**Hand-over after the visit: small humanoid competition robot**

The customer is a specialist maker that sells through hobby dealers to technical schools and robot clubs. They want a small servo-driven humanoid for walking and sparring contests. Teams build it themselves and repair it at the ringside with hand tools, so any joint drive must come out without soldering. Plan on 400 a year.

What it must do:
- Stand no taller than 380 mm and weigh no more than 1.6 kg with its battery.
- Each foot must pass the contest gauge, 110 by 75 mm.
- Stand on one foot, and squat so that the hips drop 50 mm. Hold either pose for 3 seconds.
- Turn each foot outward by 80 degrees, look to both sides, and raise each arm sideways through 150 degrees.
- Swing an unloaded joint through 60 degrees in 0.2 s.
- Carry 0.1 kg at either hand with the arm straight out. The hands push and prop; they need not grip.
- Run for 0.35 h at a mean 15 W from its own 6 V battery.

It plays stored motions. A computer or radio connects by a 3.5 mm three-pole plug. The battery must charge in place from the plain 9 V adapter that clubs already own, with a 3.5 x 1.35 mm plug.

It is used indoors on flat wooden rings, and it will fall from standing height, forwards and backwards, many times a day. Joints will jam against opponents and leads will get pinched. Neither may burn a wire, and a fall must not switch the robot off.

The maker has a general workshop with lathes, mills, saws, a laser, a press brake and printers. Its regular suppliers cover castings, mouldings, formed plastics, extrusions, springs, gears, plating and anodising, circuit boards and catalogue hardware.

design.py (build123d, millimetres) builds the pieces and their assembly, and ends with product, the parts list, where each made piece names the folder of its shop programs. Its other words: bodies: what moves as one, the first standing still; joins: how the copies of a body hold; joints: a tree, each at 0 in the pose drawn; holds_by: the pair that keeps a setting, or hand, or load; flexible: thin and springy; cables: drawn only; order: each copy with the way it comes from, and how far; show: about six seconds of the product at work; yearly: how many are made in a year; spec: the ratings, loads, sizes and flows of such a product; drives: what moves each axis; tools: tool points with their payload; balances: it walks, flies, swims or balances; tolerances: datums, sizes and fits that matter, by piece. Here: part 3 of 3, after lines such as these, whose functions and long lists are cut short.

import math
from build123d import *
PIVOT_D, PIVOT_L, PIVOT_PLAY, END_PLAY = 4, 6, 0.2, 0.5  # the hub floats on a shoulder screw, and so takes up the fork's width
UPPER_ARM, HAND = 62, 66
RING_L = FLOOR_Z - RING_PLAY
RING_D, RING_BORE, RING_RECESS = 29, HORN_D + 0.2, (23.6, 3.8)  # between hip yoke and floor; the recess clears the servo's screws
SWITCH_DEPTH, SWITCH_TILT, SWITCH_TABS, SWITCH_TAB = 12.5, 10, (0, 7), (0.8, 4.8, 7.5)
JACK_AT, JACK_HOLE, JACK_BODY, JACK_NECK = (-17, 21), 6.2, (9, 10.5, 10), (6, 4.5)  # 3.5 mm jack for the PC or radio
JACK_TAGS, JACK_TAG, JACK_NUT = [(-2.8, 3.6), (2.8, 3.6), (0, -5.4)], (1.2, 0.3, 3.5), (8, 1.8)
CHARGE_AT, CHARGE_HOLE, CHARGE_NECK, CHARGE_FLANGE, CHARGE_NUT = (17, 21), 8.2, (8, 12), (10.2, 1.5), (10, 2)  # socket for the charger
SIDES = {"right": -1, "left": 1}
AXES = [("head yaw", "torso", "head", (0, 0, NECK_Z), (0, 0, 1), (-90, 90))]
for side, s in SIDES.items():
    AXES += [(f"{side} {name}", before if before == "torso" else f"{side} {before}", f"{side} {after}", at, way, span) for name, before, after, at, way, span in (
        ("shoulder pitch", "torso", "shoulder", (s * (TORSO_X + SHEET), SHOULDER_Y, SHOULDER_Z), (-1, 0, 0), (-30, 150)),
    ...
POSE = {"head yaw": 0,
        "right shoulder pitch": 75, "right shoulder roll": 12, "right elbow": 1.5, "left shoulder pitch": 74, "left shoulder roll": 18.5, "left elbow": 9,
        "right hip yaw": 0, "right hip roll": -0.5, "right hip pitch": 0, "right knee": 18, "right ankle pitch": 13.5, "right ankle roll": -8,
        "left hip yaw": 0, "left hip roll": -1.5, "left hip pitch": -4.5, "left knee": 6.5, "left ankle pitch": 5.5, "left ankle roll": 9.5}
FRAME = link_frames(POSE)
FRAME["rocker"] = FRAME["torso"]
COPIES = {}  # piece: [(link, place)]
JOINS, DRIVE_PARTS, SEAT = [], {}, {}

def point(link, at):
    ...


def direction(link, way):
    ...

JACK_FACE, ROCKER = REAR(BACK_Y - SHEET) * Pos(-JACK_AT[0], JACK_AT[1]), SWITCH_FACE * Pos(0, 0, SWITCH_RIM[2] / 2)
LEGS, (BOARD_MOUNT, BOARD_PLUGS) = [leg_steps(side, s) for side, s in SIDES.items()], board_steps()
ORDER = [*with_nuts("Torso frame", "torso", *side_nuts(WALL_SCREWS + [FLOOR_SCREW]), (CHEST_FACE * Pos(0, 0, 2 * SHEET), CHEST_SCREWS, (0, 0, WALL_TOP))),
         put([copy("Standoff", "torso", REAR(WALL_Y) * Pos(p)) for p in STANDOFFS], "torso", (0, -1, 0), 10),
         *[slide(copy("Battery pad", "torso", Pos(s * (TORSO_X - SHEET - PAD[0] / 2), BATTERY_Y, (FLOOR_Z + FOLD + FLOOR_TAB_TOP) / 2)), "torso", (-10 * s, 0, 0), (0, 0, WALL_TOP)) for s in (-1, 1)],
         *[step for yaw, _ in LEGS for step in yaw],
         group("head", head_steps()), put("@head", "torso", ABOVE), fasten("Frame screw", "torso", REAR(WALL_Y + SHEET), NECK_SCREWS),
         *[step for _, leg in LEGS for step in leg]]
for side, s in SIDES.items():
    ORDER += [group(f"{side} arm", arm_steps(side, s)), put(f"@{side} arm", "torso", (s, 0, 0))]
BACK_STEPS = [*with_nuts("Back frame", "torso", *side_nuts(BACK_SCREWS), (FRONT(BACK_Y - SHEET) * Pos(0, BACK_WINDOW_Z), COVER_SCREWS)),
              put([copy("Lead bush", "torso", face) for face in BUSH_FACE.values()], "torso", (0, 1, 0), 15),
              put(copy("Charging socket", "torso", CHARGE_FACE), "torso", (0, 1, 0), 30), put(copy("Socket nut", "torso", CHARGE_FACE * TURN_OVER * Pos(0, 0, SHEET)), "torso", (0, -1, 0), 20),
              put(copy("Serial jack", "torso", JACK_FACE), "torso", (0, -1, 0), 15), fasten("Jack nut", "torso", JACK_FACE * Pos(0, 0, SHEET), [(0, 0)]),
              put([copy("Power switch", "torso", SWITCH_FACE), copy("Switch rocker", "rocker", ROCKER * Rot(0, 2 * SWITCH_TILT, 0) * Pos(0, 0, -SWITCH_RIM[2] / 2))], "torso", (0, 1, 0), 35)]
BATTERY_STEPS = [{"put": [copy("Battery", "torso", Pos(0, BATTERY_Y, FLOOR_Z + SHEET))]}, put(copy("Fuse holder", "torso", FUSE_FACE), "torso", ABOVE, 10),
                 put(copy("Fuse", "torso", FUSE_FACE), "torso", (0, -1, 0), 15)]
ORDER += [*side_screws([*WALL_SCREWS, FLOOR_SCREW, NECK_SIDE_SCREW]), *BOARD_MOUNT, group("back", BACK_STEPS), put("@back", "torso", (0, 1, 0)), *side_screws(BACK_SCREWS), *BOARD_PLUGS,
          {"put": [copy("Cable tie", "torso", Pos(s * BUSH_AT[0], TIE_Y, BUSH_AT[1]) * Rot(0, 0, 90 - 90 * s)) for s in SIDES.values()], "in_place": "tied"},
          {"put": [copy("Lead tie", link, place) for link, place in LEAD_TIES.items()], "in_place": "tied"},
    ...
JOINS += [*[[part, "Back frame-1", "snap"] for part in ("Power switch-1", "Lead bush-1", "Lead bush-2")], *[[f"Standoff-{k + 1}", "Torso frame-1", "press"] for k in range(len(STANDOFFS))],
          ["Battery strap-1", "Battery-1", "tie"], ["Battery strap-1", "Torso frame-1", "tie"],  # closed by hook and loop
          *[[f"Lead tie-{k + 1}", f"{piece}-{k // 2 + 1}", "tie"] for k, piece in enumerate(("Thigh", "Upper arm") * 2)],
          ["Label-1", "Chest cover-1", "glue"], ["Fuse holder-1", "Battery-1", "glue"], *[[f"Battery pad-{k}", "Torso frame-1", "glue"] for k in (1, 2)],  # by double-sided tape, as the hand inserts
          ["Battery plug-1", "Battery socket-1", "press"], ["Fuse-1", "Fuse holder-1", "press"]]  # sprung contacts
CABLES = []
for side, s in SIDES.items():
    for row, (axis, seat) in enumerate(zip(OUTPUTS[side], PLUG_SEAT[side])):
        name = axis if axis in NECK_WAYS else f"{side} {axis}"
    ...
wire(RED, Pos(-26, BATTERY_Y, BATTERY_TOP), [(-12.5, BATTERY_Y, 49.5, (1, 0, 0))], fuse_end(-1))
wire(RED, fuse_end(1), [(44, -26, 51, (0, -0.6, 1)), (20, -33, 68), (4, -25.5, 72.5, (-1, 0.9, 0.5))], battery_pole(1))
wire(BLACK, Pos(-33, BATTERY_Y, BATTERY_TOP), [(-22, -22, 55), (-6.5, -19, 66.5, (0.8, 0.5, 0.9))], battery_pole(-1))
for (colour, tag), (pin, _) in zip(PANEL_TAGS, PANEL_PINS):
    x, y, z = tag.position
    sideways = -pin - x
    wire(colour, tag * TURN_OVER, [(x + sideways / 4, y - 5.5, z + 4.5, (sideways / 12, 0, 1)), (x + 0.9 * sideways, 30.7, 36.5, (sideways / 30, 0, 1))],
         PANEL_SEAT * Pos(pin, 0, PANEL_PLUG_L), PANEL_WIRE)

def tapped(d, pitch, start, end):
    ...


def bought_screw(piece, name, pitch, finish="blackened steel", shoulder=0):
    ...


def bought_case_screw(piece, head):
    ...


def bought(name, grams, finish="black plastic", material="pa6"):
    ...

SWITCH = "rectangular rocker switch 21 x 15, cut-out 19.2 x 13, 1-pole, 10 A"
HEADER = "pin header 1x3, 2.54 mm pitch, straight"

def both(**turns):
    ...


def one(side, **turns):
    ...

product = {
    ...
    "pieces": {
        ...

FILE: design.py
        "Servo header": bought("shrouded servo header 3x10, 2.54 mm pitch, keyed for JR plugs, 3 A a pin", 3),
        "Link header": bought(HEADER, 0.12, "gold", "brass"),
        "Header bar": bought(HEADER, 0.06),
        "Panel socket": bought("JST PH header, 7 pins, 2 A", 0.4, "white plastic"),
        "Lead plug": bought("JR servo lead plug, 3 pins, 2.54 mm pitch, 3 A", 0.4),
        "Panel plug": bought("JST PH plug, 7 pins, 2 A", 0.3, "white plastic"),
        "Power switch": bought(SWITCH, 3, material="pa66"),
        "Switch rocker": bought(SWITCH, 1, material="pa66"),
        "Serial jack": {**bought("3.5 mm three-pole panel jack, neck M6 x 0.5", 1.2),
                        "threads": [{"male": True, "d": JACK_NECK[0], "pitch": 0.5, "from": [0, 0, 0], "to": [0, 0, JACK_NECK[1]]}]},
        "Jack nut": {**bought("thin nut M6 x 0.5, 8 across flats", 0.4, "nickel", "brass"), "threads": [tapped(JACK_NECK[0], 0.5, [0, 0, 0], [0, 0, JACK_NUT[1]])]},
        "Charging socket": {**bought("DC panel socket 3.5 x 1.35, neck M8 x 0.75, 2 A", 1),
                            "threads": [{"male": True, "d": CHARGE_NECK[0], "pitch": 0.75, "from": [0, 0, 0], "to": [0, 0, -CHARGE_NECK[1]]}]},
        "Socket nut": {**bought("thin nut M8 x 0.75, 10 across flats", 0.6, "nickel", "brass"), "threads": [tapped(CHARGE_NECK[0], 0.75, [0, 0, 0], [0, 0, CHARGE_NUT[1]])]},
        "Lead bush": bought("nylon snap bushing for a 16 mm hole, bore 12", 0.5),
        "Cable tie": {**bought("cable tie 3.6 x 140, nylon, 180 N", 0.7, "natural white nylon", "pa66"), "flexible": True},
        "Lead tie": {**bought("cable tie 2.5 x 100, nylon, 80 N", 0.1, "black nylon", "pa66"), "flexible": True},
        "Fuse holder": bought("in-line holder for a mini blade fuse, 30 A", 3),
        "Fuse": bought("mini blade fuse 10 A, 32 V", 0.6, "red plastic"),
        "Battery": bought("NiMH battery pack, 5 x 2/3A high-rate cells, 6 V 1.1 Ah", 105, "#d9d2b0 plastic", "nickel-metal hydride cells in a PVC sleeve"),
        "Battery pad": bought("self-adhesive foam pad 12 x 18 x 5", 0.1, "black foam", "foam"),
        "Battery strap": {**bought("hook-and-loop strap 8 x 150", 0.6, "light grey fabric", "fabric"), "flexible": True},
        "Battery socket": bought("XT30 board connector, upright, 15 A, 30 A at peak", 0.8, "yellow plastic"),
        "Battery plug": bought("XT30 cable plug, keyed, 15 A, 30 A at peak", 0.9, "yellow plastic"),
        "Spiral wrap": {**bought("spiral cable wrap, for bundles of 6 to 12 mm", 0.6, "#d9c3c3 plastic", "hdpe"), "flexible": True},
        "Short wrap": {**bought("spiral cable wrap, for bundles of 6 to 12 mm, cut to 24", 0.2, "#d9c3c3 plastic", "hdpe"), "flexible": True},
        "Clinch nut": {"bought": "miniature self-clinching nut M2, for a hole of 3.8", "material": "stainless steel", "finish": "stainless steel", "threads": [tapped(2, 0.4, [0, 0, 1.4], [0, 0, -0.9])]},
        "Sole nut": {"bought": "ISO4035 M2"},
        "Centre screw": bought_screw("Centre screw", "truss head screw M3 x 6, cross recess, nylon patch", 0.5),
        "Horn screw": bought_screw("Horn screw", "low head tapping screw 2 x 5 for plastics, cross recess", -0.6, "steel"),
        "Top case screw": bought_case_screw("Top case screw", "low head"),
        "Bottom case screw": bought_case_screw("Bottom case screw", "low head"),
        "Frame screw": bought_screw("Frame screw", "low head screw M2 x 4, cross recess, nylon patch", 0.4),
        "Sunk screw": bought_screw("Sunk screw", "small flat head screw M2 x 4, head 3, cross recess, nylon patch", 0.4),
        "Pivot screw": bought_screw("Pivot screw", "low head shoulder screw 4 x 6, M3 x 4, cross recess, nylon patch", 0.5, shoulder=PIVOT_L),
        "Board screw": {"bought": "ISO7045 M2.5x5"},  # set with threadlocker
        "Head screw": bought_case_screw("Head screw", "pan head"),
    },
    "bodies": {link: [f"{piece}-{k + 1}" for piece, rows in COPIES.items() for k, (on, _) in enumerate(rows) if on == link] for link in FRAME},
    "joins": JOINS,
    "joints": [*[{"name": name, "type": "hinge", "on": before, "moves": after, "at": point(before, origin), "axis": direction(before, way),
                  "range": [end - POSE[name] for end in span]} for name, before, after, origin, way, span in AXES],
               {"name": "power switch", "type": "hinge", "on": "torso", "moves": "rocker", "at": point("torso", ROCKER.position), "axis": direction("torso", Plane(ROCKER).y_dir),
                "range": [-2 * SWITCH_TILT, 0], "holds_by": ["Switch rocker-1", "Power switch-1"]}],
    # peak is the servo's stall torque and speed its free speed; rated is the third of it that such a motor bears for long.
    # A stance on one leg, a long stride or a deep squat asks 0.4 to 0.7 N m of a hip, knee or ankle, so the stored motions hold it for seconds only
    "drives": [{"joint": name, "by": parts, "rated": 0.3, "peak": 0.85, "speed": 350, "brake": False} for name, parts in DRIVE_PARTS.items()],
    "tools": [{"on": f"Hand-{k + 1}", "at": point(f"{side} hand", (s * 10.5, 0, -HAND)), "payload_kg": 0.1} for k, (side, s) in enumerate(SIDES.items())],  # they push and prop, and don't grip
    "balances": True,
    # Rails: 6 V from the battery, through its 10 A fuse, 1.5 mm2 wires and the 15 A XT30 plug to the controller's two power MOSFETs: 2 to 4 A in motion. The
    #   controller wakes the servos one by one, reads the rail, and lets them go when it stays low. A stalled servo draws 1.5 A, and the board bears all 19 at
    #   once, 28.5 A; the 65 milliohms of pack and wires hold that to 22 A, which opens the fuse within 5 s. Each output has a resettable fuse that holds
    #   1.5 A, and cuts a shorted lead (about 25 A) in a tenth of the time that its cores bear.
    #   3.3 V, 20 mA, from the board's regulator, behind a hold-up diode, for the one controller that times all axes.
    #   9 V from a plain adapter at the charging socket; the board's current source holds the charge to 0.1 A, which fills the pack in 16 hours and may stay on.
    # Each servo has its H-bridge and potentiometer inside; one three-core lead brings it 6 V, ground and its position pulse. From the lowest row up, each
    #   header serves its own side: hip yaw, hip roll, hip pitch, knee, ankle roll, ankle pitch, elbow, shoulder roll, shoulder pitch, then the eyes (right,
    #   two cores, 20 mA) or the head (left). One seven-pole plug takes the charging socket, the switch and the jack for the PC or radio.
    #   There are no brakes; the switch, which is drawn on, works the MOSFETs' gates and so cuts all drives. The battery is charged in place.
    "cables": CABLES,
    "tolerances": {"Thrust ring": {"general": "ISO 2768-mK", "datums": [[RING_D / 2 - 1, 0, 0]], "features": [{"at": [RING_D / 2 - 1, 0, RING_L], "place": 0.05}]}},
    "order": ORDER,
    "show": [{"light": True, "seconds": 0.3},
             {"move": {"head yaw": 50, **one("right", hip_pitch=55, knee=75, ankle_pitch=25, hip_roll=10, ankle_roll=-10, hip_yaw=20, shoulder_pitch=0, shoulder_roll=60, elbow=70),
                       **one("left", shoulder_pitch=25, shoulder_roll=-10, elbow=-15)}, "seconds": 1.1},
             {"move": {"head yaw": 0, **one("right", hip_pitch=0, knee=0, ankle_pitch=0, hip_roll=0, ankle_roll=0, hip_yaw=0)}, "seconds": 0.8},
             {"move": {"head yaw": -50, **one("left", hip_pitch=60, knee=85, ankle_pitch=25, hip_roll=12, ankle_roll=-15, hip_yaw=20, shoulder_pitch=0, shoulder_roll=55, elbow=65),
                       **one("right", shoulder_pitch=25, shoulder_roll=-5, elbow=-10)}, "seconds": 1.1},
             {"move": {"head yaw": 0, **one("left", hip_pitch=0, knee=0, ankle_pitch=0, hip_roll=0, ankle_roll=0, hip_yaw=0)}, "seconds": 0.8},
             {"move": both(shoulder_pitch=-65, shoulder_roll=115, elbow=30), "seconds": 1.1},
             {"move": both(shoulder_pitch=0, shoulder_roll=0, elbow=0), "seconds": 1}],
    "spec": {"grams": 1290, "volts": 6, "watts": 15, "run_hours": 0.35},
}
